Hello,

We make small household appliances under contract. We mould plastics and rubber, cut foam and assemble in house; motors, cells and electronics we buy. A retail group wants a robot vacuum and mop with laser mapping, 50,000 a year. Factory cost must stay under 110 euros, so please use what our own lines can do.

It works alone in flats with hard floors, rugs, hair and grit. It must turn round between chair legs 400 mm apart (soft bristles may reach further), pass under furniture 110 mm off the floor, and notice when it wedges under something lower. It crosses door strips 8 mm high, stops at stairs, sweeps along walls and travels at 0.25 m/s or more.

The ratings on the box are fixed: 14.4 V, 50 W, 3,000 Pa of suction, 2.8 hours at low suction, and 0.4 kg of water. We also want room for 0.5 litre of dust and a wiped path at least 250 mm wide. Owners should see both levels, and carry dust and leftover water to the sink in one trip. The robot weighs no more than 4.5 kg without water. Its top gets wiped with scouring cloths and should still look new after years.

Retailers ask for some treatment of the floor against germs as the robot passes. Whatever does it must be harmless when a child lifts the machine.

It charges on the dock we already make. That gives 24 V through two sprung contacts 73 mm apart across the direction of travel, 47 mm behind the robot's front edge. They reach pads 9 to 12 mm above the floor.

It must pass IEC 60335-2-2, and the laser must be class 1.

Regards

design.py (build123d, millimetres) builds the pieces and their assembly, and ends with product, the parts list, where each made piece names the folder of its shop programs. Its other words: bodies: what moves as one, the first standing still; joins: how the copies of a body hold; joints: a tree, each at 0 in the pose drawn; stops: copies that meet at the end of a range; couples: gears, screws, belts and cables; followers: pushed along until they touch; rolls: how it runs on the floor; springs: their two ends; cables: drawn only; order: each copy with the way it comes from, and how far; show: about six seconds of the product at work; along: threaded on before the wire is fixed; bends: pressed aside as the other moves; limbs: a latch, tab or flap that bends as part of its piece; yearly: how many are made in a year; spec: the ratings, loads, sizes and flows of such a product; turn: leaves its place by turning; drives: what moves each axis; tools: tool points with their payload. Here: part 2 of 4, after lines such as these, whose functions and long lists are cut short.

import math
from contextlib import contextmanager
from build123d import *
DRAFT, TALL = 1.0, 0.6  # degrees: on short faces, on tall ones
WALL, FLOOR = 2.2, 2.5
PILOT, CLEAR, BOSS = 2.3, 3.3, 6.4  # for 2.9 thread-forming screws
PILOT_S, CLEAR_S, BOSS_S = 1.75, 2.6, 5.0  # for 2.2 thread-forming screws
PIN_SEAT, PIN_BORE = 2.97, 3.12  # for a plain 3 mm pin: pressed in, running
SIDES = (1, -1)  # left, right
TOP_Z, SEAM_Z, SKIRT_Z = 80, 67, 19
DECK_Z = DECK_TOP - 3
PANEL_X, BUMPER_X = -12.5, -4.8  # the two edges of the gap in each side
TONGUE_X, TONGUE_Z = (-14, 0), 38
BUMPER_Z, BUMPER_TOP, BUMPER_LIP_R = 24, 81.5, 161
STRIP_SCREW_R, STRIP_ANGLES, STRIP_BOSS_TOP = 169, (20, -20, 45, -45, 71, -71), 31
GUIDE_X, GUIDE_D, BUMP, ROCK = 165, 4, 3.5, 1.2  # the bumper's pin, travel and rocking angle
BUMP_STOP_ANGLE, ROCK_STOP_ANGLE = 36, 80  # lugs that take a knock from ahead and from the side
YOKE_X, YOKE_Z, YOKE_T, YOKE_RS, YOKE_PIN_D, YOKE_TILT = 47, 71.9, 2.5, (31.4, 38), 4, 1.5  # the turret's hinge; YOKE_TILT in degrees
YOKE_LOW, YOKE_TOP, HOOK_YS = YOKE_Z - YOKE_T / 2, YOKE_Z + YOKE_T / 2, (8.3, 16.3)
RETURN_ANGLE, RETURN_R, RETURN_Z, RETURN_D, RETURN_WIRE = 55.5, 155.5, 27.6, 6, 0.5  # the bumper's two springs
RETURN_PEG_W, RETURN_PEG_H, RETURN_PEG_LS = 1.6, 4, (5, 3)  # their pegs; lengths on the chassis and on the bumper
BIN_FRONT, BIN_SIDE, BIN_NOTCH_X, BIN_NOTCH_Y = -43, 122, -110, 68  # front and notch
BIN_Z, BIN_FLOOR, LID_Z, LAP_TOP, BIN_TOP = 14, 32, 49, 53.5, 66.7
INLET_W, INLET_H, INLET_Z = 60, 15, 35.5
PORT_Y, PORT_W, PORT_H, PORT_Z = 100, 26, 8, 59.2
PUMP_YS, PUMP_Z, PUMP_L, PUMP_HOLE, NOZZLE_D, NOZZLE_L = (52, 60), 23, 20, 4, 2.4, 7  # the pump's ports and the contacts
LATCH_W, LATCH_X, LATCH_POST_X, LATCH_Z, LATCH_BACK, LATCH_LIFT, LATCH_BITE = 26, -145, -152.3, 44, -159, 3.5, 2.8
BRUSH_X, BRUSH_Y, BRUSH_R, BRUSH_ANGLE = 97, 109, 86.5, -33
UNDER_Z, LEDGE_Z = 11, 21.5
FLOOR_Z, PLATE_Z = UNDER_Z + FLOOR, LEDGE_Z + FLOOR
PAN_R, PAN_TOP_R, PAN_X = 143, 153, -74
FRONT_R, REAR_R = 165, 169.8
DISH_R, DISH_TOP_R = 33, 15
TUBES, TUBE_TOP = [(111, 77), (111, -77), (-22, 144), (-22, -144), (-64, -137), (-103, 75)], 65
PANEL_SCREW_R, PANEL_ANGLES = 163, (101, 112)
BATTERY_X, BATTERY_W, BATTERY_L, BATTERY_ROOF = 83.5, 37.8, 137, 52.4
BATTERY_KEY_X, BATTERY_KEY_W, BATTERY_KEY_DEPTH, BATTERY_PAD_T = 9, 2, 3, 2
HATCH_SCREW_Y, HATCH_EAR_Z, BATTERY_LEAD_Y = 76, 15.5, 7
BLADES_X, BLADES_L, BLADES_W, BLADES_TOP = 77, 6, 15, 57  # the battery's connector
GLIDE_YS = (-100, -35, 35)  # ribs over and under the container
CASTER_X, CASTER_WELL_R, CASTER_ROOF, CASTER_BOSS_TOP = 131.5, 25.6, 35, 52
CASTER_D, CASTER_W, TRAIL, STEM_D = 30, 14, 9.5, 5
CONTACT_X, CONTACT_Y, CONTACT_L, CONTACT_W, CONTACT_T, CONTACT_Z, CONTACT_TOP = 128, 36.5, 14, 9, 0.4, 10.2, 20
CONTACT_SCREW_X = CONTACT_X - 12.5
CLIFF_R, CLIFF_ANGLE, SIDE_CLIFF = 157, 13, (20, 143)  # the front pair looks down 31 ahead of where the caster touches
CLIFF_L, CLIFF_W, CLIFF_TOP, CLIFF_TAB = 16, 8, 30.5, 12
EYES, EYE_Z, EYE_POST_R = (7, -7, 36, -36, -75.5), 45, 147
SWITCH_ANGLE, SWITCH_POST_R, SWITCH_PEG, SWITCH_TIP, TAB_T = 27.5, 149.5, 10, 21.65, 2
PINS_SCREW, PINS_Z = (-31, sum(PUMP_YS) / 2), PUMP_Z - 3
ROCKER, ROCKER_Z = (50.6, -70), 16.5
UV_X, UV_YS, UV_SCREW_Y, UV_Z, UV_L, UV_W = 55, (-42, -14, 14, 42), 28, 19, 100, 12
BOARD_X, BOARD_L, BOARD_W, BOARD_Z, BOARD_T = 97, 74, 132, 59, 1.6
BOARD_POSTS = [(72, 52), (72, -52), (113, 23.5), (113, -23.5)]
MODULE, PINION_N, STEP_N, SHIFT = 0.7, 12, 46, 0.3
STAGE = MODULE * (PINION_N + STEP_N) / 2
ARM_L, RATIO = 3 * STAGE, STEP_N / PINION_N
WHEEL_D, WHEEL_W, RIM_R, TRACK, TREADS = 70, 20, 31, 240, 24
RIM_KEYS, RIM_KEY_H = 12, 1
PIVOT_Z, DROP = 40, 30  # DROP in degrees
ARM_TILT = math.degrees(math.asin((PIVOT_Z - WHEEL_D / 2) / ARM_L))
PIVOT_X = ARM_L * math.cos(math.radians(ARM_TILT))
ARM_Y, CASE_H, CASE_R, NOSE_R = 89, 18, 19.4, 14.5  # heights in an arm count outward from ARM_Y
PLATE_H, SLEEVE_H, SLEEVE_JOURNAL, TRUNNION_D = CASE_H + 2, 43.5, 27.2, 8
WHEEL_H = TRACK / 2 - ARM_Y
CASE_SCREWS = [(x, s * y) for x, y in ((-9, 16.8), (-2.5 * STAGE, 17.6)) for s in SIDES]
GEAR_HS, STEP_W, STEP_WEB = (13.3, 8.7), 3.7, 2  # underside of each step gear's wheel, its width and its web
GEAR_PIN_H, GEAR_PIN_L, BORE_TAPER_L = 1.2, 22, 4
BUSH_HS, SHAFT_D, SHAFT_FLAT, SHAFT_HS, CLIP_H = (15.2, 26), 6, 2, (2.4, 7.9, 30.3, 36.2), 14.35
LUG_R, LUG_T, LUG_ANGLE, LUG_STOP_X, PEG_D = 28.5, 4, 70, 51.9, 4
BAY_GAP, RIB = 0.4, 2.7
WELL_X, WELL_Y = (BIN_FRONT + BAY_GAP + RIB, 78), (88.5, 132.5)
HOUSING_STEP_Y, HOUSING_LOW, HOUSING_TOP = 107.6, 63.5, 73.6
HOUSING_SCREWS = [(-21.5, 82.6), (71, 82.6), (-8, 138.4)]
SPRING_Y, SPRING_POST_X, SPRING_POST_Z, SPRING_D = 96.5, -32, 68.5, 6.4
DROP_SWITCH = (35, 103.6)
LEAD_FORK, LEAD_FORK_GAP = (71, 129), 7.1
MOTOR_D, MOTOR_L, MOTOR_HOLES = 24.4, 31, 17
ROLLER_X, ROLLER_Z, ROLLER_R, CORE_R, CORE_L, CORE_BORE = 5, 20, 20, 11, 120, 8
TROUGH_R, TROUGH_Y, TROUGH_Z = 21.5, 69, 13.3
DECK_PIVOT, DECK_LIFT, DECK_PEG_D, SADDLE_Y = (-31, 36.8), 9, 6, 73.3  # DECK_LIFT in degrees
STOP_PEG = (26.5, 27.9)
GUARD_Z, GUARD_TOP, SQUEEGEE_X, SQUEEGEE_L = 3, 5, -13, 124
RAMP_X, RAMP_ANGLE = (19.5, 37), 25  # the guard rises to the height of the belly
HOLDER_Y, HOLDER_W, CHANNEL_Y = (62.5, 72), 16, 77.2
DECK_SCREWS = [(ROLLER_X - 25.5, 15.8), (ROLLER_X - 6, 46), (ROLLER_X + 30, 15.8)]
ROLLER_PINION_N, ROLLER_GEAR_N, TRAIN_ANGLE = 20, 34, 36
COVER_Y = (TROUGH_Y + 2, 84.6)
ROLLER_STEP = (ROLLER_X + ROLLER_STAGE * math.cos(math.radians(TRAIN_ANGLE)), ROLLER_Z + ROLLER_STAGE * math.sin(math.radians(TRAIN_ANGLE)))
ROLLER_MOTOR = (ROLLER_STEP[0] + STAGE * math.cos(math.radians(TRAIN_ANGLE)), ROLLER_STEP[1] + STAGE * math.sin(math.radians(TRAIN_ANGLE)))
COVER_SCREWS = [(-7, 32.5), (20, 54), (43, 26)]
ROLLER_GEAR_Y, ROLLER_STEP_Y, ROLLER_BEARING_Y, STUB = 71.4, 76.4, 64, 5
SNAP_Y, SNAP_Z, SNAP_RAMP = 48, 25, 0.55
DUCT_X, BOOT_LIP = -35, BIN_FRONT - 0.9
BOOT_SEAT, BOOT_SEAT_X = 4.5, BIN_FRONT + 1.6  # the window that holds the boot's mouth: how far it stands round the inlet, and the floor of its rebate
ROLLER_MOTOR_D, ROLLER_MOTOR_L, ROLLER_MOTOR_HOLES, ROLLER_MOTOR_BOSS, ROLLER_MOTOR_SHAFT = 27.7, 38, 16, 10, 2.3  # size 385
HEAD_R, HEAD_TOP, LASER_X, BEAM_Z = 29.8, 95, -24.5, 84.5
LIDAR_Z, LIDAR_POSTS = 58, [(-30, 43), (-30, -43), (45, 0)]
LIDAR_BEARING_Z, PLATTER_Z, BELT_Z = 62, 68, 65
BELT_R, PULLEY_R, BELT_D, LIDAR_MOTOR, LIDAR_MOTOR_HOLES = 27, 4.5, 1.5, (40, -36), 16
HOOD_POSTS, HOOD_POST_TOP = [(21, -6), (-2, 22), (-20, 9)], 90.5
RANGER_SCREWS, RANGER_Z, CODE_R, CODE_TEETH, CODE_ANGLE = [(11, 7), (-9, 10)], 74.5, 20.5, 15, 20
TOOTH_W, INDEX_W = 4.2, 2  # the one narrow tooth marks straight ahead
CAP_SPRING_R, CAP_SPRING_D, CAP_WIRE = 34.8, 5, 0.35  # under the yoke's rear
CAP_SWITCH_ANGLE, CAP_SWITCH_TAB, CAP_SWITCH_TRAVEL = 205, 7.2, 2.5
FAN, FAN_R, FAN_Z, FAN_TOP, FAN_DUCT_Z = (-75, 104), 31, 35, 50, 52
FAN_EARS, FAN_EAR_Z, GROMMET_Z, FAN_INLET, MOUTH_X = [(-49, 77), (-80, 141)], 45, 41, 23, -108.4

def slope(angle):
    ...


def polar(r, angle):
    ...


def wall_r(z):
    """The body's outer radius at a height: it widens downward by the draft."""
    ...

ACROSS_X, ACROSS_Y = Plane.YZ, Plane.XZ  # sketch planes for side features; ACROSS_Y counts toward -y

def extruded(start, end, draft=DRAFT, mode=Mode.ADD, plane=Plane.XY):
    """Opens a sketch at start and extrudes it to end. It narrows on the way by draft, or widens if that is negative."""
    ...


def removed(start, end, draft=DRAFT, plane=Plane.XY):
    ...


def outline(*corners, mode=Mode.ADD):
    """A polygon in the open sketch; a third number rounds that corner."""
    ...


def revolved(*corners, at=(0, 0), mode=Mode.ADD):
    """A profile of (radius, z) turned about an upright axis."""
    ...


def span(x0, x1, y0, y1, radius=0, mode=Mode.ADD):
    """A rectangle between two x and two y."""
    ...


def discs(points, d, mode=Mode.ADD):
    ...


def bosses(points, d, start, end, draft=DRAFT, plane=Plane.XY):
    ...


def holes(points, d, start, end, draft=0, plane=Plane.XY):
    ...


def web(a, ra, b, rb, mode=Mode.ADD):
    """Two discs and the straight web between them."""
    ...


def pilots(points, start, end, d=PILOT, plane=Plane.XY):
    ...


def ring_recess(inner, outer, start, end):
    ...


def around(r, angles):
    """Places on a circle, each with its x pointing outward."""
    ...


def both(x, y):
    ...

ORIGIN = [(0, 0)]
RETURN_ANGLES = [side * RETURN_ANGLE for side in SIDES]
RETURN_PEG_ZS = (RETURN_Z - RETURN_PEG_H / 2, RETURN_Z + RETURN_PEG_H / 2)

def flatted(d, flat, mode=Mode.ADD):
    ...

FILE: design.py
def make_lidar_rotor():
    with BuildPart() as rotor:
        top, foot = PLATTER_Z + 2, LIDAR_BEARING_Z
        revolved((6.5, foot), (8.1, foot), (8.4, foot + 0.4), (8.45, foot + 2.3), (8.45, foot + 5), (9.7, foot + 5), (9.75, PLATTER_Z), (BELT_R - 2.3, PLATTER_Z), (BELT_R - 2.2, BELT_Z - 2), (BELT_R + 0.4, BELT_Z - 2),
                 (BELT_R + 0.4, PLATTER_Z - 1), (HEAD_R, PLATTER_Z), (HEAD_R, top), (HEAD_R - 1.7, top), (HEAD_R - 1.9, top + 1.5), (HEAD_R - 3.1, top + 1.5), (HEAD_R - 3.2, top), (6.65, top))
        belt_groove(BELT_R, BELT_Z)
        with extruded(PLATTER_Z, BELT_Z - 0.5):  # code ring
            for n in range(CODE_TEETH):
                with around(CODE_R, [CODE_ANGLE - 90 + n * 360 / CODE_TEETH]):
                    Rectangle(1.3, TOOTH_W if n else INDEX_W)
        bosses(HOOD_POSTS, BOSS_S, top, HOOD_POST_TOP, TALL)
        pilots(HOOD_POSTS, HOOD_POST_TOP, HOOD_POST_TOP - 10, PILOT_S)
        bosses(RANGER_SCREWS, BOSS_S, top, RANGER_Z)
        pilots(RANGER_SCREWS, RANGER_Z, PLATTER_Z + 0.9, PILOT_S)
    return rotor.part


VEE_DEPTH, VEE_FLAT = BELT_D / 2 * math.sqrt(2), 0.5


def belt_groove(r, z):
    """A 90 degree vee in which the round belt lies at radius r."""
    root, half = r - VEE_DEPTH, VEE_FLAT / 2
    revolved((root + half, z - half), (root + 2, z - 2), (root + 2, z + 2), (root + half, z + half), mode=Mode.SUBTRACT)


LIDAR_MOTOR_SCREWS = [(LIDAR_MOTOR[0] + s * LIDAR_MOTOR_HOLES / 2, LIDAR_MOTOR[1]) for s in SIDES]
CAP_SPRING = (-CAP_SPRING_R, 0)
CAP_SWITCH = Location((*polar(CAP_SPRING_R, CAP_SWITCH_ANGLE), LIDAR_Z + WALL), CAP_SWITCH_ANGLE + 90)
CAP_SWITCH_SCREW = tuple((CAP_SWITCH * Pos(CAP_SWITCH_TAB, 0)).position)[:2]


def make_lidar_base():
    with BuildPart() as base:
        top = LIDAR_Z + WALL
        with extruded(LIDAR_Z, top, 0):
            Circle(26.5)
            for post in LIDAR_POSTS:
                web((0, 0), 14, post, 5.5)
            web((0, 0), 20, LIDAR_MOTOR, 14)
            web((0, 0), 18, CAP_SPRING, 3.8)
            web((0, 0), 24, polar(CAP_SPRING_R - 4, CAP_SWITCH_ANGLE + 5), 9)
            discs([(0, 0), LIDAR_MOTOR], 6.4, Mode.SUBTRACT)
            discs(LIDAR_POSTS, CLEAR, Mode.SUBTRACT)
            discs(LIDAR_MOTOR_SCREWS, 2.3, Mode.SUBTRACT)
            with around(CODE_R, [CODE_ANGLE]):
                Rectangle(4.96, 2.96, mode=Mode.SUBTRACT)
        seat = LIDAR_BEARING_Z
        revolved((11.8, top), (15.3, top), (15.1, seat + 5), (13.4, seat + 5), (13.1, seat + 4.5), (13.06, seat + 2.7), (13.06, seat), (11.85, seat))  # bearing 6803, bonded in
        bosses(LIDAR_POSTS[1:], 10.8, LIDAR_Z, LIDAR_Z - 2)  # two collars centre it on its posts
        holes(LIDAR_POSTS[1:], POST_D - 2 * (LIDAR_Z - UNDER_Z) * slope(TALL) + 0.1, LIDAR_Z, LIDAR_Z - 2, -8)
        peg = CAP_SPRING_D - 1.2  # guides the cap's spring, and stops the yoke
        bosses([CAP_SPRING], peg, top, YOKE_LOW - (YOKE_X + CAP_SPRING_R + peg / 2 - 0.15) * slope(YOKE_TILT))
        bosses([CAP_SWITCH_SCREW], BOSS_S, LIDAR_Z, LIDAR_Z - 3)
        pilots([CAP_SWITCH_SCREW], top, LIDAR_Z - 3, PILOT_S)
        holes([polar(CAP_SPRING_R, CAP_SWITCH_ANGLE)], 2.2, LIDAR_Z, top)
    return base.part


def make_turret_spring():
    return tube(CAP_SPRING_D, CAP_SPRING_D - 2 * CAP_WIRE, YOKE_LOW - LIDAR_Z - WALL)


PULLEY_D, PULLEY_L, MOTOR_SHAFT = 10.6, 5, 2


def make_lidar_pulley():
    """Pressed onto the knurl of the motor's shaft."""
    with BuildPart() as pulley:
        r, half, bore = PULLEY_D / 2, PULLEY_L / 2, MOTOR_SHAFT / 2 - 0.04
        revolved((bore, 0.3 - half), (bore + 0.3, -half), (r, -half), (r, half), (bore, half))
        belt_groove(PULLEY_R, 0)
    return pulley.part


def make_lidar_belt():
    with BuildPart() as belt:
        with BuildSketch(mode=Mode.PRIVATE) as loop:
            web((0, 0), BELT_R, LIDAR_MOTOR, PULLEY_R)
        path = loop.face().outer_wire()
        with BuildSketch(Plane(path @ 0.1, z_dir=path % 0.1)):
            Circle(BELT_D / 2)
        sweep(path=path)
    return belt.part


def make_range_finder():
    with BuildPart() as module:
        with extruded(RANGER_Z, RANGER_Z + BOARD_T, 0):
            span(-15, 15, -16, 14, 2)
            discs(RANGER_SCREWS, CLEAR_S, Mode.SUBTRACT)
        with extruded(RANGER_Z + BOARD_T, BEAM_Z + 6.2, 0):
            span(LASER_X - 2.6, 13, -5, 2)
            outline((-7, -5), (-10.2, -25.5), (10.2, -25.5), (7, -5))
        bosses([(LASER_X, BEAM_Z)], 4.6, 5, 8.5, 0, ACROSS_Y)
        holes([(0, BEAM_Z)], 8, 25.5, 23.5, 20, ACROSS_Y)
    return module.part


def make_link_stator():
    with BuildPart() as coil:
        revolved((0, 0), (6, 0), (6, 2.8), (0, 2.8))
    return coil.part


def make_link_rotor():
    with BuildPart() as coil:
        revolved((0, 0), (6.5, 0), (6.62, 6.4), (0, 6.4))
    return coil.part


def make_interrupter():
    with BuildPart() as fork:
        with extruded(-WALL, 0, 0):
            Rectangle(5, 3)
        with extruded(0, 6.8, 0):
            Rectangle(7, 4.5)
        with removed(3.6, 7, 0):
            Rectangle(2.6, 5)
    return fork.part


# ================================================================ chassis
BRUSHES = both(BRUSH_X, BRUSH_Y)
CLIFFS = [*((*polar(CLIFF_R, side * CLIFF_ANGLE), side * (CLIFF_ANGLE - 90)) for side in SIDES), *((x, y, 180) for x, y in both(*SIDE_CLIFF))]  # x, y, heading
GEARMOTOR_TURNS = [side * (90 + math.degrees(math.atan2(BRUSH_Y, BRUSH_X))) for side in SIDES]
GEARMOTOR_SCREWS = [(x + s * polar(MOTOR_HOLES / 2, turn)[0], y + s * polar(MOTOR_HOLES / 2, turn)[1]) for (x, y), turn in zip(BRUSHES, GEARMOTOR_TURNS) for s in SIDES]
CLIFF_SCREWS = [(x + polar(CLIFF_TAB, heading)[0], y + polar(CLIFF_TAB, heading)[1]) for x, y, heading in CLIFFS]
EYE_POSTS = [polar(EYE_POST_R, angle) for angle in EYES]
SWITCH_ANGLES = [side * SWITCH_ANGLE for side in SIDES]
SWITCH_POSTS = [polar(SWITCH_POST_R, angle) for angle in SWITCH_ANGLES]
PANEL_SCREWS = [polar(PANEL_SCREW_R, side * angle) for side in SIDES for angle in PANEL_ANGLES]
HOUSING_POSTS = [(x, side * y) for side in SIDES for x, y in HOUSING_SCREWS]
TALL_POSTS = [(LIDAR_POSTS, LIDAR_Z, PILOT), (BOARD_POSTS[2:], BOARD_Z, PILOT_S), (EYE_POSTS[2:], EYE_Z, PILOT), (HOUSING_POSTS, PIVOT_Z, PILOT)]
POST_D, POST_BORE, POST_HEAD, TUBE_D, TUBE_BORE = 8, 4.4, 10.5, 11, 7.2
BATTERY_BAY = (BATTERY_W + 1.6, BATTERY_L + 1.6)


def pan(inset):
    """The chassis' belly with a dish for each side brush, drawn in by inset."""
    with BuildPart(mode=Mode.PRIVATE) as belly:
        corner, low, high = 0.43 * inset, UNDER_Z + inset, LEDGE_Z + inset
        revolved((0, low), (PAN_R - corner, low), (PAN_TOP_R - corner, high), (0, high))
        with removed(high, UNDER_Z, -DRAFT):
            span(-200, PAN_X + inset, -200, 200)
        for brush in BRUSHES:
            revolved((0, low), (DISH_R + 0.27 * inset, low), (DISH_TOP_R + 0.27 * inset, high), (0, high), at=brush, mode=Mode.SUBTRACT)
    return belly.part


def bay_outline(grow):
    """The container's room."""
    gap = BAY_GAP + grow
    outline((-200, -BIN_SIDE - gap), (BIN_FRONT + gap, -BIN_SIDE - gap), (BIN_FRONT + gap, BIN_NOTCH_Y + gap), (BIN_NOTCH_X + gap, BIN_NOTCH_Y + gap), (BIN_NOTCH_X + gap, BIN_SIDE + gap), (-200, BIN_SIDE + gap))


def front_outline(inset, mode=Mode.ADD):
    """Behind the bumper, with a niche for each of its bosses."""
    with BuildSketch(mode=Mode.PRIVATE) as sketch:
        Circle(FRONT_R - inset)
        discs([(x - BUMP / 2, y) for x, y in (polar(STRIP_SCREW_R, angle) for angle in STRIP_ANGLES)], 13 + 2 * inset, Mode.SUBTRACT)
    add(sketch.sketch, mode=mode)


def wheel_wells(grow):
    for side in SIDES:
        span(WELL_X[0] - grow, WELL_X[1] + grow, side * (WELL_Y[0] - grow), side * (WELL_Y[1] + grow))


def deck_opening():
    span(ROLLER_X - 30.5, RAMP_X[1] + 2.5, -SADDLE_Y, SADDLE_Y)
    span(ROLLER_X - 18, RAMP_X[1] + 2.5, 0, WELL_Y[0] - RIB)
    span(ROLLER_X - 13, STOP_PEG[0] - 5.5, 0, -CHANNEL_Y - 3)


def hatch_outline(grow):
    with Locations((BATTERY_X, 0)):
        RectangleRounded(10 + 2 * grow, 2 * HATCH_SCREW_Y + 10 + 2 * grow, 4 + grow)


def return_pegs(grow=0):
    with around(RETURN_R + RETURN_PEG_LS[0] / 2, RETURN_ANGLES):
        Rectangle(RETURN_PEG_LS[0] + 2 * grow, RETURN_PEG_W + 2 * grow)


def make_chassis():
    belly = pan(0)
    small_bosses = [(CLIFF_SCREWS, CLIFF_TOP), (both(CONTACT_SCREW_X, CONTACT_Y), CONTACT_TOP), (both(UV_X, UV_SCREW_Y), UV_Z), (SWITCH_POSTS, PLATE_Z), ([PINS_SCREW], PINS_Z)]
    with BuildPart() as chassis:
        with extruded(LEDGE_Z, PLATE_Z, 0):
            Circle(REAR_R)
            span(PANEL_X - 2.8, 200, -200, 200, mode=Mode.SUBTRACT)
            front_outline(0.7)
        add(belly)
        add(pan(FLOOR), mode=Mode.SUBTRACT)
        with removed(FLOOR_Z, PLATE_Z, 0):
            bay_outline(1)
        # walls: behind the bumper, round the bay, round the wheels
        with extruded(PLATE_Z, DECK_Z - 0.2, TALL):
            front_outline(0.8)
            front_outline(0.8 + RIB - 0.2, mode=Mode.SUBTRACT)
            span(-200, TONGUE_X[1] + 0.4, -200, 200, mode=Mode.SUBTRACT)
        with extruded(PLATE_Z, TONGUE_Z - 0.2, TALL):
            Circle(FRONT_R - 0.8)
            Circle(FRONT_R - 0.6 - RIB, mode=Mode.SUBTRACT)
            span(TONGUE_X[0] - 4, TONGUE_X[1] + 2, -200, 200, mode=Mode.INTERSECT)
        with extruded(UNDER_Z, SEAM_Z - 0.2, TALL):
            bay_outline(RIB)
            with BuildSketch(mode=Mode.PRIVATE) as room:
                bay_outline(0)
            add(room.sketch, mode=Mode.SUBTRACT)
            Circle(REAR_R - 0.2, mode=Mode.INTERSECT)
        with extruded(UNDER_Z, PIVOT_Z, TALL):
            wheel_wells(RIB)
            for side in SIDES:  # saddles of the roller deck
                span(WELL_X[0] - 1, DECK_PIVOT[0] + 5.5, side * SADDLE_Y, side * (SADDLE_Y + RIB))
            span(STOP_PEG[0] - 5.5, STOP_PEG[0] + 6.5, -SADDLE_Y, -SADDLE_Y - RIB)
            span(WELL_X[0] - RIB, WELL_X[0], BIN_NOTCH_Y + 1, WELL_Y[0])
        # hoods over the battery, the caster and the switch
        with extruded(UNDER_Z, BATTERY_ROOF + WALL, TALL):
            with Locations((BATTERY_X, 0)):
                RectangleRounded(*(size + 2 * WALL for size in BATTERY_BAY), 2 + WALL)
        with extruded(UNDER_Z, HATCH_EAR_Z + WALL):
            hatch_outline(0.3 + WALL)
        bosses([(CASTER_X, 0)], 2 * (CASTER_WELL_R + FLOOR), UNDER_Z, CASTER_ROOF + FLOOR)
        bosses([(CASTER_X, 0)], 10, CASTER_ROOF, CASTER_BOSS_TOP)
        with extruded(UNDER_Z, ROCKER_Z + 2):
            span(ROCKER[0] - 10, BATTERY_X - BATTERY_BAY[0] / 2 - 1, ROCKER[1] - 13, ROCKER[1] + 13)
        with extruded(UNDER_Z, CLIFF_TOP):
            with Locations(*(Location((x, y), heading) for x, y, heading in CLIFFS)):
                Rectangle(CLIFF_L + 4.6, CLIFF_W + 4.6)
        with extruded(UNDER_Z, FLOOR_Z + 2.5):
            with Locations(*both(CONTACT_X, CONTACT_Y)):
                Rectangle(CONTACT_L + 4, CONTACT_W + 4)
        # tubes, posts and bosses
        bosses(TUBES, TUBE_D, UNDER_Z, TUBE_TOP, TALL)
        bosses(TUBES[2:4], TUBE_D - 1.2, TUBE_TOP, TUBE_TOP + 2)  # two collars centre the top shell
        holes(TUBES[2:4], BOSS - 0.2, TUBE_TOP, TUBE_TOP + 2, -8)
        bosses(EYE_POSTS[:2], BOSS, CASTER_ROOF, EYE_Z)
        with extruded(PLATE_Z, TUBE_TOP, TALL):  # ties the tube in the bay's corner to both walls
            span(BIN_NOTCH_X + 1.5, TUBES[-1][0], BIN_NOTCH_Y + 1.5, TUBES[-1][1])
        for points, top, *_ in TALL_POSTS + [(FAN_EARS, GROMMET_Z)]:
            bosses(points, POST_D, UNDER_Z, top, TALL)
        bosses(FAN_EARS, 5.8, GROMMET_Z, FAN_DUCT_Z, TALL)
        for points, top in small_bosses:
            bosses(points, BOSS_S + 0.4, UNDER_Z, top, TALL)
        bosses(BOARD_POSTS[:2], BOSS_S + 0.6, BATTERY_ROOF, BOARD_Z)
        bosses(both(BATTERY_X, HATCH_SCREW_Y), BOSS, HATCH_EAR_Z, HATCH_EAR_Z + 10)
        bosses(PANEL_SCREWS, BOSS, PLATE_Z, LEDGE_Z + 10)
        with BuildPart(mode=Mode.SUBTRACT):  # all of them end on the belly
            bosses(ORIGIN, 400, 0, LEDGE_Z, 0)
            add(belly, mode=Mode.SUBTRACT)
        with removed(FLOOR_Z, PLATE_Z, 0):  # the bay is open below, behind its shelf
            bay_outline(0)
            span(PAN_X, 0, -200, 200, mode=Mode.SUBTRACT)
        with extruded(FLOOR_Z, BIN_Z - 0.1):  # glides on the shelf
            for y in GLIDE_YS:
                span(PAN_X + 1.5, BIN_FRONT, y - 0.8, y + 0.8)
        # the bumper's pin and stops
        bosses([(GUIDE_X, 0)], GUIDE_D, LEDGE_Z, SKIRT_Z - 0.3)
        with extruded(LEDGE_Z, PLATE_Z, 0):
            span(FRONT_R - 2, wall_r(BUMPER_Z) - 1.35 - BUMP, -4, 4)
        for angle, gap in ((BUMP_STOP_ANGLE, polar(BUMP, BUMP_STOP_ANGLE)[0]), (ROCK_STOP_ANGLE, polar(GUIDE_X, ROCK_STOP_ANGLE)[1] * math.radians(ROCK) + 0.02)):
            root, tip = FRONT_R - 2, wall_r(LEDGE_Z) - WALL - gap
            with extruded(LEDGE_Z, STRIP_BOSS_TOP, TALL):
                with around((root + tip) / 2, (angle, -angle)):
                    Rectangle(tip - root, 2.6)
        # rooms and openings from below
        with removed(UNDER_Z, PIVOT_Z + 1, -TALL):
            wheel_wells(0)
        with removed(UNDER_Z, FLOOR_Z + 1, 0):
            deck_opening()
            discs([(UV_X, y) for y in UV_YS], 7)
        with removed(UNDER_Z, BATTERY_ROOF, TALL):
            with Locations((BATTERY_X, 0)):
                RectangleRounded(*BATTERY_BAY, 2)
        with removed(UNDER_Z, HATCH_EAR_Z):
            hatch_outline(0.3)
        with extruded(BATTERY_ROOF, HATCH_EAR_Z, TALL):  # a key lets the pack in one way only
            with Locations((BATTERY_X + BATTERY_KEY_X, BATTERY_L / 2)):
                Rectangle(BATTERY_KEY_W + 0.2, 2 * BATTERY_KEY_DEPTH)
        holes([(CASTER_X, 0)], 2 * CASTER_WELL_R, UNDER_Z, CASTER_ROOF, DRAFT)
        holes([(CASTER_X, 0)], STEM_D + 0.2, CASTER_ROOF, CASTER_BOSS_TOP)
        with removed(UNDER_Z, ROCKER_Z):
            with Locations(ROCKER):
                Rectangle(16, 22)
        with removed(ROCKER_Z, ROCKER_Z + 2, 0):
            with Locations(ROCKER):
                Rectangle(12.66, 18.96)
        with removed(UNDER_Z, CLIFF_TOP, -TALL):
            with Locations(*(Location((x, y), heading) for x, y, heading in CLIFFS)):
                Rectangle(CLIFF_L + 0.1, CLIFF_W + 0.1)
            with Locations(*both(CONTACT_X, CONTACT_Y)):
                Rectangle(CONTACT_L + 0.3, CONTACT_W + 0.3)
        holes(BRUSHES, 7.2, LEDGE_Z, PLATE_Z)
        holes(GEARMOTOR_SCREWS, CLEAR, LEDGE_Z, PLATE_Z)
        holes([polar(SWITCH_POST_R + SWITCH_PEG, angle) for angle in SWITCH_ANGLES], 2.2, LEDGE_Z, PLATE_Z)
        holes(TUBES, TUBE_BORE, UNDER_Z, TUBE_TOP - FLOOR, TALL)
        holes(TUBES, CLEAR, TUBE_TOP - FLOOR, TUBE_TOP)
        for points, top, pilot in TALL_POSTS:
            holes(points, POST_BORE, UNDER_Z, top - POST_HEAD, TALL)
            pilots(points, top, top - 9, pilot)
        holes(FAN_EARS, POST_BORE, UNDER_Z, GROMMET_Z - 2, TALL)
        pilots(FAN_EARS, FAN_DUCT_Z, GROMMET_Z + 1)
        for points, top in small_bosses:
            pilots(points, top, top - 7, PILOT_S)
        pilots(EYE_POSTS[:2], EYE_Z, EYE_Z - 8.5)
        pilots(BOARD_POSTS[:2], BOARD_Z, BATTERY_ROOF + 1.2, PILOT_S)
        pilots(both(BATTERY_X, HATCH_SCREW_Y), HATCH_EAR_Z, HATCH_EAR_Z + 8.5)
        pilots(PANEL_SCREWS, LEDGE_Z, LEDGE_Z + 8.5)
        # saddles, notches and windows in the walls
        for side in SIDES:
            holes([(PIVOT_X, PIVOT_Z)], TRUNNION_D + 0.25, -side * (WELL_Y[0] - RIB - 0.5), -side * (WELL_Y[0] + 0.5), plane=ACROSS_Y)
            holes([(PIVOT_X, PIVOT_Z)], SLEEVE_JOURNAL + 0.3, -side * (WELL_Y[1] - 0.5), -side * (WELL_Y[1] + RIB + 0.5), plane=ACROSS_Y)
            with removed(-side * SADDLE_Y, -side * (SADDLE_Y + RIB), 0, ACROSS_Y):
                web(DECK_PIVOT, DECK_PEG_D / 2 + 0.1, (DECK_PIVOT[0], PIVOT_Z + 5), DECK_PEG_D / 2 + 0.25)
        with removed(STOP_PEG[1] - DECK_PEG_D / 2, PIVOT_Z, -DRAFT):  # the deck hangs here, with its guard clear of the floor
            span(STOP_PEG[0] - 3.5, STOP_PEG[0] + 4, -SADDLE_Y + 1, -SADDLE_Y - RIB - 1)
        with removed(EYE_Z, DECK_Z, -TALL):
            with around(EYE_POST_R + 12, EYES):
                Rectangle(16, 13.3)
        with removed(PLATE_Z, DECK_Z, -TALL):
            with around(FRONT_R - 2, SWITCH_ANGLES):
                Rectangle(6, 6.4)
            with around(FRONT_R - 2, RETURN_ANGLES):
                Rectangle(6, RETURN_D + 5)
        with extruded(PLATE_Z, RETURN_Z + RETURN_D / 2 + 1, TALL):  # the seats of the bumper's springs, each with a peg over a window for its steel
            with around(RETURN_R + 0.04 - FLOOR / 2, RETURN_ANGLES):
                Rectangle(FLOOR, RETURN_D + 2)
        with extruded(*RETURN_PEG_ZS):
            return_pegs()
        with removed(LEDGE_Z, PLATE_Z, 0):
            return_pegs()
        with removed(FAN_DUCT_Z - 0.5, SEAM_Z, -DRAFT):
            span(BIN_NOTCH_X, BIN_NOTCH_X + 4, PORT_Y - 19.5, PORT_Y + 19.5)
        with removed(BATTERY_ROOF, BATTERY_ROOF + WALL, 0):
            with Locations((BLADES_X, BATTERY_LEAD_Y)):
                Rectangle(BLADES_L - 0.04, BLADES_W - 0.04)
        with removed(BIN_FRONT, WELL_X[0] + 0.5, 0, ACROSS_X):
            bay_windows()
        with removed(BIN_FRONT, BOOT_SEAT_X, 0, ACROSS_X):
            boot_rebate()
    return chassis.part


def boot_rebate():
    duct_section(BOOT_SEAT + 2.5)


def bay_windows():
    duct_section(BOOT_SEAT)
    with Locations((PINS_SCREW[1], PUMP_Z)):
        Rectangle(14.6, 6.6)


def make_battery_hatch():
    with BuildPart() as hatch:
        screws = both(BATTERY_X, HATCH_SCREW_Y)
        with extruded(UNDER_Z, UNDER_Z + WALL):
            with Locations((BATTERY_X, 0)):
                RectangleRounded(*(size - 0.5 for size in BATTERY_BAY), 2)
            hatch_outline(0)
        bosses(screws, 9.6, UNDER_Z + WALL, HATCH_EAR_Z)
        holes(screws, 6.2, UNDER_Z, UNDER_Z + 2.6, DRAFT)
        holes(screws, CLEAR, UNDER_Z, HATCH_EAR_Z)
    return hatch.part


def make_battery():
    with BuildPart() as pack:  # eight 18650 cells and their protection board in a sleeve, with five contact pads on top
        with extruded(-BATTERY_L / 2, BATTERY_L / 2, 0, plane=ACROSS_Y):
            with Locations((0, BATTERY_W / 2)):
                RectangleRounded(BATTERY_W, BATTERY_W, 9.2)
        with removed(0, BATTERY_W, 0):  # the key's slot in the end cap
            with Locations((BATTERY_KEY_X, BATTERY_L / 2)):
                Rectangle(BATTERY_KEY_W + 1.4, 2 * BATTERY_KEY_DEPTH + 1)
        with extruded(0, 0.4, 0):  # pull tab
            span(0, BATTERY_W / 2 - 1, -12, 12)
    return pack.part


def make_battery_connector():
    """Five sprung blades under the hood's roof: the pack drops out of its hatch without a plug to pull."""
    with BuildPart() as connector:
        flange = BATTERY_ROOF - 0.8
        with extruded(BATTERY_ROOF, BLADES_TOP, 0):
            Rectangle(BLADES_L, BLADES_W)
        with extruded(BATTERY_ROOF, flange, 0):
            Rectangle(BLADES_L + 2, BLADES_W + 3)
        with extruded(flange, UNDER_Z + WALL + BATTERY_W, 0):
            with GridLocations(1, 2.5, 1, 5):
                Rectangle(4, 1.2)
    return connector.part


def make_battery_pad():
    with BuildPart() as pad:
        with extruded(0, BATTERY_PAD_T, 0):
            RectangleRounded(12, 100, 3)
    return pad.part


CONTACT_BEND_R, CONTACT_TAG_Z, TAB_END = 0.5, 18, 3.5  # TAB_END: strip beyond the screw's centre

def make_charge_contact():
    with BuildPart() as contact:
        r, t, half, low, screw = CONTACT_BEND_R, CONTACT_T, CONTACT_L / 2, CONTACT_Z, CONTACT_SCREW_X - CONTACT_X
        with extruded(-CONTACT_W / 2, CONTACT_W / 2, 0, plane=ACROSS_Y):
            outline((half, CONTACT_TAG_Z), (half, low, r + t), (-half, low, r + t), (-half, CONTACT_TOP, r), (screw - TAB_END, CONTACT_TOP), (screw - TAB_END, CONTACT_TOP + t),
                    (t - half, CONTACT_TOP + t, r + t), (t - half, low + t, r), (half - t, low + t, r), (half - t, CONTACT_TAG_Z))
        holes([(screw, 0)], CLEAR_S, CONTACT_TOP, CONTACT_TOP + t)
    return contact.part


# ================================================================ caster
FORK_Z, STEM_HEAD, THRUST_T, END_PLAY = CASTER_D + 0.8, 1.5, 0.5, 0.5
STEM_GROOVE_D, STEM_GROOVE_W, STEM_GROOVE_Z, STEM_TOP = 4, 0.75, CASTER_BOSS_TOP + END_PLAY, CASTER_BOSS_TOP + 3  # groove: DIN 6799 4


def make_caster_fork():
    with BuildPart() as fork:
        r, top, gap, seat = CASTER_WELL_R - 1.5, FORK_Z + WALL, CASTER_W / 2 + 0.2, CASTER_ROOF - THRUST_T
        revolved((STEM_D / 2 - 0.015, FORK_Z), (r - 2, FORK_Z), (r - 1.9, FORK_Z - 5), (r, FORK_Z - 5), (r - 0.15, top, 2), (5, top), (4, seat), (STEM_D / 2 - 0.015, seat))  # it grips the stem's knurl
        with BuildPart():
            with extruded(FORK_Z, 5, TALL):
                for side in SIDES:
                    span(-TRAIL - 9, 12, side * gap, side * (gap + 2.8))
            with extruded(-r, r, 0, Mode.INTERSECT, ACROSS_Y):
                low = CASTER_D / 2 - 4.5
                outline((-TRAIL - 8, FORK_Z), (-TRAIL - 4, low, 3.5), (-TRAIL + 3, low, 3.5), (10, FORK_Z))
        holes([(-TRAIL, CASTER_D / 2)], PIN_SEAT, -12, 12, plane=ACROSS_Y)
    return fork.part


def make_caster_wheel():
    with BuildPart() as wheel:
        r, half = CASTER_D / 2, CASTER_W / 2
        quarter = [(1.62, half), (3.6, half), (3.75, 1.2), (r - 3.1, 1.2), (r - 2.95, half - 0.3), (r - 0.9, half - 0.3, 1), (r - 0.05, 2.5)]  # crowned, so that it swivels on a point
        revolved(*quarter, (r, 0), *((p[0], -p[1], *p[2:]) for p in quarter[::-1]))
    return wheel.part


STEM_PROFILE = [(0, FORK_Z - STEM_HEAD), (3.7, FORK_Z - STEM_HEAD), (4, FORK_Z - STEM_HEAD + 0.3), (4, FORK_Z), (STEM_D / 2, FORK_Z), (STEM_D / 2, STEM_TOP - 0.5), (STEM_D / 2 - 0.4, STEM_TOP), (0, STEM_TOP)]


def make_caster_stem():
    with BuildPart() as stem:
        revolved(*STEM_PROFILE)
        with removed(STEM_GROOVE_Z, STEM_GROOVE_Z + STEM_GROOVE_W, 0):
            Circle(STEM_D)
            Circle(STEM_GROOVE_D / 2, mode=Mode.SUBTRACT)
    return stem.part


AXLE_L, AXLE_KNURL = 20, (0.3, 2.8)
AXLE_PROFILE = [(0, -1), (2.2, -1), (2.5, -0.7), (2.5, 0), (1.5, 0), (1.5, AXLE_L - 0.4), (1.2, AXLE_L), (0, AXLE_L)]


def make_caster_pin():
    """Knurled under its head, where the fork grips it; plain where the wheel runs."""
    with BuildPart() as pin:
        revolved(*AXLE_PROFILE)
    return pin.part


# ================================================================ gears
def teeth(count, shift, gap_on_x=False):
    """An involute gear of 20 degrees with 0.15 of backlash in the pair."""
    pitch, pressure = MODULE * count / 2, math.radians(20)
    base, tip, root = pitch * math.cos(pressure), pitch + MODULE * (1 + shift), pitch - MODULE * (1.25 - shift)
    involute = lambda angle: math.tan(angle) - angle
    thickness = MODULE * (math.pi / 2 + 2 * shift * math.tan(pressure)) - 0.075
    half = lambda r: math.degrees(thickness / (2 * pitch) + involute(pressure) - involute(math.acos(min(base / r, 1))))
    start = max(base, root)
    flank = (start, start + 0.4 * (tip - start), tip)
    with BuildLine(mode=Mode.PRIVATE) as tooth:
        for way in SIDES:
            ThreePointArc(*(polar(r, way * half(r)) for r in flank))
            if root < start:
                Line(polar(root, way * half(start)), polar(start, way * half(start)))
        Line(polar(tip, -half(tip)), polar(tip, half(tip)))
        Line(polar(root, half(start)), polar(root, 360 / count - half(start)))
    add(Face(Wire([edge.rotate(Axis.Z, (n + gap_on_x / 2) * 360 / count) for n in range(count) for edge in tooth.edges()])))


def motor_pinion(shaft):
    """Pressed onto the knurl of a motor's shaft."""
    with BuildPart() as pinion:
        with extruded(0, 5, 0):
            teeth(PINION_N, SHIFT)
        holes(ORIGIN, shaft - 0.08, 0, 5)
    return pinion.part


def make_pinion():
    return motor_pinion(MOTOR_SHAFT)


def make_roller_pinion():
    return motor_pinion(ROLLER_MOTOR_SHAFT)


def step_gear(count, shift, length):
    with BuildPart() as gear:
        with extruded(0, STEP_W, 0):
            teeth(STEP_N, -SHIFT, gap_on_x=True)
        with extruded(0, -length, 0):
            teeth(count, shift)
        ring_recess(3.6, 13, STEP_W, STEP_WEB)
        holes(ORIGIN, PIN_BORE, -length, STEP_W)
        holes(ORIGIN, PIN_BORE + 2 * BORE_TAPER_L * slope(TALL), -length, BORE_TAPER_L - length, TALL)  # only its mouth is drafted, so that the gear hardly rocks
    return gear.part


def make_step_gear():
    return step_gear(PINION_N, SHIFT, 6)


def make_roller_step_gear():
    return step_gear(ROLLER_PINION_N, 0, ROLLER_STEP_Y - ROLLER_GEAR_Y)


def make_wheel_gear():
    with BuildPart() as gear:
        width = SHAFT_HS[1] - SHAFT_HS[0]
        with extruded(0, width, 0):
            teeth(STEP_N, -SHIFT, gap_on_x=True)
            flatted(SHAFT_D, SHAFT_FLAT + 0.02, Mode.SUBTRACT)
        ring_recess(5.5, 12.8, width, 2.6)
    return gear.part


def make_roller_gear():
    with BuildPart() as gear:
        journal = ROLLER_BEARING_Y - ROLLER_GEAR_Y
        with extruded(0, 4.5, 0):
            teeth(ROLLER_GEAR_N, 0, gap_on_x=True)
        revolved((0, 0), (6.2, 0), (6.1, journal + 5), (5.04, journal + 5), (5.04, journal + 0.4), (4.6, journal), (0, journal))
        with removed(journal, -0.5, TALL):
            Rectangle(STUB + 0.3, STUB + 0.3)
        with removed(journal, journal + 0.9, 35):  # lead-in for the roller's stub
            RectangleRounded(STUB + 1.6, STUB + 1.6, 1.2)
        holes(ORIGIN, 17, 4.5, 2, 3)
    return gear.part


# ================================================================ wheel arms
GEAR_PINS = [(-STAGE, 0), (-2 * STAGE, 0)]
AXLE = (-ARM_L, 0)


def case_outline(inset, lugs=True):
    web(AXLE, CASE_R - inset, GEAR_PINS[0], CASE_R - inset)
    web(GEAR_PINS[0], CASE_R - inset, (0, 0), NOSE_R - inset)
    if lugs:
        discs(CASE_SCREWS, BOSS_S + 0.6)


def gear_case(side):
    with BuildPart() as case:
        peg = polar(LUG_R, -side * (LUG_ANGLE - ARM_TILT))
        with extruded(LUG_T, CASE_H, TALL):
            case_outline(0)
        with extruded(LUG_T, 0, TALL):  # with the spring's lug
            case_outline(0)
            web((0, 0), 7, peg, 4)
        with BuildPart(mode=Mode.SUBTRACT):
            with extruded(CASE_H, 2, TALL):
                case_outline(2, lugs=False)
            holes(CASE_SCREWS, BOSS_S + 0.2, CASE_H, 2, -TALL)
        bosses([peg], PEG_D + 0.1, LUG_T, CASE_H - 1, TALL)
        for pin, h in zip(GEAR_PINS, GEAR_HS):
            bosses([pin], 6.4, 2, h - 6.2)
        holes(GEAR_PINS, 3.05, GEAR_PIN_H - 0.1, CASE_H)
        revolved((0, 0), (6.5, 0), (6.4, -0.55), (TRUNNION_D / 2, -0.55), (TRUNNION_D / 2, -2.9), (TRUNNION_D / 2 - 0.4, -3.3), (0, -3.3))
        holes(ORIGIN, 4, 2, -1.5, DRAFT)
        pilots(CASE_SCREWS, CASE_H, CASE_H - 9.5, PILOT_S)
    return case.part


def make_left_gear_case():
    return gear_case(1)


def make_right_gear_case():
    return gear_case(-1)


def make_gear_plate():
    with BuildPart() as plate:
        with extruded(CASE_H, PLATE_H):
            case_outline(0)
        bore, journal = MOTOR_D / 2 + 0.1, SLEEVE_JOURNAL / 2
        revolved((bore, PLATE_H), (NOSE_R - 0.1, PLATE_H), (NOSE_R - 0.35, SLEEVE_H), (journal + 0.02, SLEEVE_H), (journal - 0.02, SLEEVE_H + 2.7), (bore + 0.28, SLEEVE_H + 2.7))  # the motor's sleeve is the arm's pivot
        low, high = BUSH_HS[0], BUSH_HS[1] + 4
        revolved((0, low), (6.6, low), (6.7, CASE_H), (6.8, PLATE_H), (6.6, high), (0, high), at=AXLE)
        holes([AXLE], 7.4, low, high, -TALL)
        for h in BUSH_HS:
            holes([AXLE], 8.92, h, h + 4)
        bosses(GEAR_PINS, 6.4, PLATE_H, GEAR_PIN_H + GEAR_PIN_L + 1.5)
        for pin, h in zip(GEAR_PINS, GEAR_HS):
            bosses([pin], 6, CASE_H, h + STEP_W + 0.2)
        holes(GEAR_PINS, PIN_SEAT, CASE_H, GEAR_PIN_H + GEAR_PIN_L)
        holes(GEAR_PINS, 3.15, 12, PLATE_H + 1, TALL)  # lead-in
        holes(ORIGIN, 6.5, CASE_H, PLATE_H)
        holes(both(0, MOTOR_HOLES / 2), CLEAR, CASE_H, PLATE_H)
        holes(CASE_SCREWS, CLEAR_S, CASE_H, PLATE_H)
    return plate.part


SHAFT_R, SHAFT_CHAMFER, CLIP_D, CLIP_W = SHAFT_D / 2 - 0.02, 0.4, 5, 0.8  # groove: DIN 6799 5
SHAFT_TAP, SHAFT_PITCH, SHAFT_TAP_DEPTH, SHAFT_DRILL_DEPTH = 2.5, 0.45, 7, 9


def make_wheel_shaft():
    with BuildPart() as shaft:
        foot, gear, hub, tip = SHAFT_HS
        r, edge, thread, core = SHAFT_R, SHAFT_CHAMFER, SHAFT_TAP / 2, (SHAFT_TAP - SHAFT_PITCH) / 2
        revolved((0, foot), (r - edge, foot), (r, foot + edge), (r, CLIP_H), (CLIP_D / 2, CLIP_H), (CLIP_D / 2, CLIP_H + CLIP_W), (r, CLIP_H + CLIP_W), (r, tip - edge), (r - edge, tip), (0, tip))
        for start, end in ((foot, gear), (hub, tip)):
            with removed(start, end, 0):
                span(SHAFT_FLAT, SHAFT_D, -SHAFT_D, SHAFT_D)
        revolved((0, tip), (thread, tip), (thread, tip - SHAFT_TAP_DEPTH), (core, tip - SHAFT_TAP_DEPTH), (core, tip - SHAFT_DRILL_DEPTH + 0.6), (0, tip - SHAFT_DRILL_DEPTH), mode=Mode.SUBTRACT)
    return shaft.part


WEB_H = SHAFT_HS[3] - WHEEL_H


def keyed_rim():
    """The rim's outside, with a rib round its middle and keys across it that hold the tyre."""
    with BuildPart(mode=Mode.PRIVATE) as rim:
        half, crest = WHEEL_W / 2, RIM_R + RIM_KEY_H
        revolved((0, -half), (RIM_R - 0.15, -half), (RIM_R, -1.2), (crest - 0.03, -1), (crest, 0), (crest - 0.03, 1), (RIM_R, 1.2), (RIM_R - 0.15, half), (0, half))
        for side in SIDES:
            with extruded(0, side * (half - 2.5)):
                with PolarLocations(RIM_R, RIM_KEYS, start_angle=180 / RIM_KEYS):
                    Rectangle(2 * RIM_KEY_H - 0.2, 2)
    return rim.part


def make_wheel():
    with BuildPart() as wheel:
        half, hub, web_top = WHEEL_W / 2, SHAFT_HS[2] - WHEEL_H, WEB_H + WALL
        add(keyed_rim())
        revolved((0, -half), (0, hub), (5.6, hub), (5.7, WEB_H), (RIM_R - 2.5, WEB_H), (RIM_R - 2.25, -half), mode=Mode.SUBTRACT)
        revolved((0, web_top), (RIM_R - 2.5, web_top), (RIM_R - 2.4, half), (0, half), mode=Mode.SUBTRACT)
        with extruded(web_top, half - 0.3):
            with PolarLocations(18, 6):
                Rectangle(22, 1.6)
            Circle(7.5)
            Circle(5.9, mode=Mode.SUBTRACT)
        with removed(hub, WEB_H, 0):
            flatted(SHAFT_D + 0.04, SHAFT_FLAT + 0.04)
        holes(ORIGIN, 2.8, WEB_H, web_top)
    return wheel.part


def make_tyre():
    with BuildPart() as tyre:
        half, r = WHEEL_W / 2, WHEEL_D / 2
        revolved((RIM_R - 1, -half), (r - 1.8, -half), (r - 1.7, 0), (r - 1.8, half), (RIM_R - 1, half))
        add(keyed_rim(), mode=Mode.SUBTRACT)  # moulded over the wheel
        for side in SIDES:  # two rows of blocks, staggered
            with extruded(0, side * half, 0):
                with PolarLocations(r - 1, TREADS, start_angle=ARM_TILT + side * 90 / TREADS):
                    Rectangle(2.4, 5.4)
                Circle(r, mode=Mode.INTERSECT)
    return tyre.part


SPRING_PEG_Y = (SPRING_Y - 1, SPRING_Y + 3)
HOUSING_X, HOUSING_Y = (WELL_X[0] + 0.6, WELL_X[1] + 2.6), (WELL_Y[0] - 2.5, WELL_Y[1] + 2.5)


def housing_block(side, inset):
    """A box over the arm and an arch over the wheel, drawn in by inset."""
    (rear, front), (inner, outer) = HOUSING_X, HOUSING_Y
    with BuildPart(mode=Mode.PRIVATE) as block:
        with extruded(PIVOT_Z, HOUSING_TOP, TALL):
            span(rear + inset, front - inset, side * (HOUSING_STEP_Y - WALL + inset), side * (outer - inset))
        with extruded(-200, 200, 0, Mode.INTERSECT, ACROSS_Y):
            discs([(0, WHEEL_D / 2)], 2 * (HOUSING_TOP - inset) - WHEEL_D)
        with extruded(PIVOT_Z, HOUSING_LOW - inset, TALL):
            span(rear + inset, front - inset, side * (inner + inset), side * (outer - inset))
    return block.part


def wheel_housing(side):
    with BuildPart() as housing:
        (inner, outer), roof = HOUSING_Y, HOUSING_LOW - WALL
        add(housing_block(side, 0))
        add(housing_block(side, WALL), mode=Mode.SUBTRACT)
        with extruded(PIVOT_Z, PIVOT_Z + WALL, 0):  # ears; the inner ones also shut the deck's saddles
            for x, y in HOUSING_SCREWS:
                wall = inner + 1 if y < inner else outer - 1
                span(x - 4.5, x + 4.5, side * wall, side * (y + math.copysign(4.5, y - wall)))
            span(DECK_PIVOT[0] - 5.5, HOUSING_SCREWS[0][0] - 4, side * SADDLE_Y, side * (inner + 1))
            if side < 0:
                span(STOP_PEG[0] - 5, STOP_PEG[0] + 6, side * SADDLE_Y, side * (inner + 1))
        screws = [(x, side * y) for x, y in HOUSING_SCREWS]
        holes(screws, CLEAR, PIVOT_Z, PIVOT_Z + WALL)
        with extruded(roof, WHEEL_D / 2 + CASE_R + 0.17):  # the arm's upper stop
            span(-1.1, 1.1, side * (inner + 1.5), side * (HOUSING_STEP_Y - 0.5))
        with removed(roof, HOUSING_LOW, 0):  # the lug's window; its rear edge is the lower stop
            span(LUG_STOP_X, WELL_X[1] - 1.5, side * (WELL_Y[0] + 0.1), side * (ARM_Y + CASE_H))
        with extruded(HOUSING_LOW, SPRING_POST_Z + 3, 0):  # the spring's peg, over a window for its steel
            span(SPRING_POST_X - 5.5, SPRING_POST_X + 2.3, side * (SPRING_PEG_Y[0] - WALL), side * SPRING_PEG_Y[0])
        bosses([(SPRING_POST_X, SPRING_POST_Z)], PEG_D, *(-side * y for y in SPRING_PEG_Y), 0, ACROSS_Y)
        with extruded(SPRING_POST_Z, SPRING_POST_Z + PEG_D / 2 + 1.5):  # a lip keeps the hook on
            span(SPRING_POST_X - 1.5, SPRING_POST_X + 1.5, side * (SPRING_Y + 1), side * (SPRING_PEG_Y[1] - 0.3))
        with removed(roof, HOUSING_LOW, 0):
            span(SPRING_POST_X - PEG_D / 2, SPRING_POST_X + PEG_D / 2, *(side * y for y in SPRING_PEG_Y))
        with extruded(HOUSING_LOW, HOUSING_TOP, TALL):  # a fork keeps the motor's ribbon in its lane while the arm swings
            with Locations((LEAD_FORK[0], side * LEAD_FORK[1])), GridLocations(1, LEAD_FORK_GAP + 2, 1, 2):
                Rectangle(5, 2)
        x, y = DROP_SWITCH
        bosses([(x, side * y)], BOSS_S, roof, roof - 3)
        pilots([(x, side * y)], HOUSING_LOW, roof - 3, PILOT_S)
        holes([(x + SWITCH_PEG, side * y)], 2.2, roof, HOUSING_LOW)
        holes([(PIVOT_X, PIVOT_Z)], TRUNNION_D + 0.25, -side * (inner - 0.1), -side * (inner + 3), plane=ACROSS_Y)
        holes([(PIVOT_X, PIVOT_Z)], SLEEVE_JOURNAL + 0.3, -side * (outer - 3), -side * (outer + 0.1), plane=ACROSS_Y)
    return housing.part


def make_left_wheel_housing():
    return wheel_housing(1)


def make_right_wheel_housing():
    return wheel_housing(-1)


PEG = (PIVOT_X + polar(LUG_R, LUG_ANGLE)[0], PIVOT_Z + polar(LUG_R, LUG_ANGLE)[1])
SPRING_WIRE, LATCH_SPRING_D, LATCH_WIRE = 0.9, 8, 0.6
HOOK_REACH = (PEG_D + SPRING_WIRE) / 2 + 0.03  # from a peg's centre to the wire behind it
SPRING_L = math.dist(PEG, (SPRING_POST_X, SPRING_POST_Z)) + 2 * HOOK_REACH


def tube(outer, bore, length):
    with BuildPart() as part:
        with extruded(0, length, 0):
            Circle(outer / 2)
            Circle(bore / 2, mode=Mode.SUBTRACT)
    return part.part


def make_wheel_spring():
    with BuildPart() as spring:
        r, neck = (SPRING_D - SPRING_WIRE) / 2, PEG_D + 0.9
        with extruded(neck, SPRING_L - neck, 0):
            Circle(SPRING_D / 2)
            Circle(SPRING_D / 2 - SPRING_WIRE, mode=Mode.SUBTRACT)
        with Locations((0, 0, r), (0, 0, SPRING_L - r)):
            Torus(r, SPRING_WIRE / 2, rotation=(90, 0, 0))
        with extruded(0, SPRING_L, 0, Mode.INTERSECT):  # its length counts to the middle of the hooks' wire
            Circle(SPRING_D)
    return spring.part


def make_latch_spring():
    return tube(LATCH_SPRING_D, LATCH_SPRING_D - 2 * LATCH_WIRE, LATCH_Z - BIN_FLOOR)


# ================================================================ roller and its deck
ROLLER = (ROLLER_X, ROLLER_Z)
PAD_R = TROUGH_R + WALL + 1.2
ROLLER_MOTOR_SCREWS = [tuple(c + s * d for c, d in zip(ROLLER_MOTOR, polar(ROLLER_MOTOR_HOLES / 2, TRAIN_ANGLE + 90))) for s in SIDES]
RAMP_RISE = (RAMP_X[1] - RAMP_X[0]) * slope(RAMP_ANGLE)


def under_ramp(z, mode=Mode.ADD):
    """What lies under a line that rises with the guard's ramp from z."""
    outline((RAMP_X[0], 0), (RAMP_X[0], z), (RAMP_X[1], z + RAMP_RISE), (60, z + RAMP_RISE), (60, 0), mode=mode)


def trough(r):
    web(ROLLER, r, (ROLLER_X, -20), r + 0.6)
    span(-100, 100, -100, TROUGH_Z, mode=Mode.SUBTRACT)


def duct_section(grow):
    with Locations((0, INLET_Z)):
        RectangleRounded(INLET_W + 2 * grow, INLET_H + 2 * grow, 3 + grow)


def make_roller_deck():
    with BuildPart() as deck:
        with extruded(-TROUGH_Y, TROUGH_Y, 0, plane=ACROSS_Y):
            trough(TROUGH_R + WALL)
        with extruded(DUCT_X, ROLLER_X - 2, -TALL, plane=ACROSS_X):
            duct_section(1.8)
        for x, z in DECK_SCREWS:  # a lug at each end for the plates' screws
            with extruded(TROUGH_Z, z + 2.5):
                for side in SIDES:
                    span(min(x - 3, ROLLER_X + TROUGH_R), x + 3, side * (TROUGH_Y - 10), side * (TROUGH_Y + 2))
        with extruded(TROUGH_Z, SNAP_Z, TALL):  # pads that the guard's hooks catch on
            for side in SIDES:
                span(ROLLER_X - PAD_R, ROLLER_X + PAD_R, side * SNAP_Y - 5, side * SNAP_Y + 5)
        with removed(-TROUGH_Y - 3, TROUGH_Y + 3, 0, ACROSS_Y):
            trough(TROUGH_R)
        with removed(DUCT_X, ROLLER_X - 4.2, TALL, ACROSS_X):
            duct_section(0)
        for side in SIDES:
            with removed(0, 60, 0):
                span(-50, 50, side * TROUGH_Y, side * 100)
            pilots(DECK_SCREWS, side * TROUGH_Y, side * (TROUGH_Y - 8.5), PILOT_S, ACROSS_Y)
    return deck.part


def end_outline():
    """What both end plates of the deck share: the trough's end, its three lugs and the arm to the pivot."""
    trough(TROUGH_R + WALL)
    span(DECK_SCREWS[0][0] - 3, DECK_SCREWS[2][0] + 3, GUARD_TOP + 0.1, DECK_SCREWS[0][1] + 3.5, 1.5)
    under_ramp(GUARD_TOP + 0.1, Mode.SUBTRACT)
    web(ROLLER, 12, DECK_SCREWS[1], 3.5)
    web(ROLLER, 14, DECK_PIVOT, 5.5)


def deck_pegs(points, side):
    y = -side * COVER_Y[0]
    bosses(points, DECK_PEG_D + 3, y, -side * (SADDLE_Y - 0.1), plane=ACROSS_Y)
    bosses(points, DECK_PEG_D, -side * (SADDLE_Y - 0.1), -side * (SADDLE_Y + RIB + 0.3), 0, ACROSS_Y)
    holes(points, 3, -side * TROUGH_Y, -side * (SADDLE_Y + 1.5), DRAFT, ACROSS_Y)


def cover_outline(inset, lugs=True):
    web(ROLLER, 14.8 - inset, ROLLER_STEP, 18.9 - inset)
    web(ROLLER_STEP, 18.9 - inset, ROLLER_MOTOR, NOSE_R - inset)
    if lugs:
        discs(COVER_SCREWS, BOSS_S + 2)


def make_drive_plate():
    with BuildPart() as plate:
        inside, outside = -TROUGH_Y, -COVER_Y[0]
        with extruded(inside, outside, 0, plane=ACROSS_Y):
            end_outline()
            cover_outline(0)
        bosses([ROLLER], 23, inside, -ROLLER_BEARING_Y, plane=ACROSS_Y)
        holes([ROLLER], 19.12, inside, -ROLLER_BEARING_Y, plane=ACROSS_Y)  # bearing 6800, bonded in
        holes([ROLLER], 16.6, inside, outside, plane=ACROSS_Y)
        deck_pegs([DECK_PIVOT], 1)
        holes([ROLLER_STEP], PIN_SEAT, inside, outside, plane=ACROSS_Y)
        bosses([ROLLER_STEP], 5, inside, inside + 1, plane=ACROSS_Y)  # both of the pin's seats are blind, so that it can't walk out
        holes([ROLLER_MOTOR], ROLLER_MOTOR_BOSS + 0.1, inside, outside, plane=ACROSS_Y)
        holes(ROLLER_MOTOR_SCREWS + DECK_SCREWS + COVER_SCREWS, CLEAR_S + 0.1, inside, outside, plane=ACROSS_Y)
    return plate.part


def make_drive_cover():
    with BuildPart() as cover:
        rim, back = -COVER_Y[0], -COVER_Y[1]
        with extruded(rim, back, TALL, plane=ACROSS_Y):
            cover_outline(0)
        with BuildPart(mode=Mode.SUBTRACT):
            with extruded(rim, back + 2, TALL, plane=ACROSS_Y):
                cover_outline(1.8, lugs=False)
        bosses([ROLLER_STEP], 6.4, back + 2, -ROLLER_STEP_Y - STEP_W - 0.2, plane=ACROSS_Y)
        holes([ROLLER_STEP], PIN_SEAT, rim, back + 1, plane=ACROSS_Y)
        pilots(COVER_SCREWS, rim, back + 2, PILOT_S, ACROSS_Y)
    return cover.part


def holder_outline(grow):
    web(ROLLER, HOLDER_W / 2 + grow, (ROLLER_X, -20), HOLDER_W / 2 + grow)


def make_idle_plate():
    with BuildPart() as plate:
        with extruded(TROUGH_Y, COVER_Y[0], 0, plane=ACROSS_Y):
            end_outline()
            web(ROLLER, 10, STOP_PEG, 5.5)
        with extruded(COVER_Y[0], CHANNEL_Y + 2, plane=ACROSS_Y):
            holder_outline(2.3)
            span(-100, 100, -100, GUARD_TOP + 0.1, mode=Mode.SUBTRACT)
        with removed(TROUGH_Y, CHANNEL_Y, TALL, ACROSS_Y):
            holder_outline(0.2)
        deck_pegs([DECK_PIVOT, STOP_PEG], -1)
        holes(DECK_SCREWS, CLEAR_S + 0.1, TROUGH_Y, COVER_Y[0], plane=ACROSS_Y)
    return plate.part


def make_bearing_holder():
    with BuildPart() as holder:
        with extruded(*HOLDER_Y, TALL, plane=ACROSS_Y):
            holder_outline(0.15)
            span(-100, 100, -100, ROLLER_Z - HOLDER_W / 2, mode=Mode.SUBTRACT)
        holes([ROLLER], 10.92, HOLDER_Y[0], HOLDER_Y[0] + 5, plane=ACROSS_Y)  # bearing 685
        holes([ROLLER], 9.4, HOLDER_Y[0], HOLDER_Y[1] - 2, DRAFT, ACROSS_Y)
    return holder.part
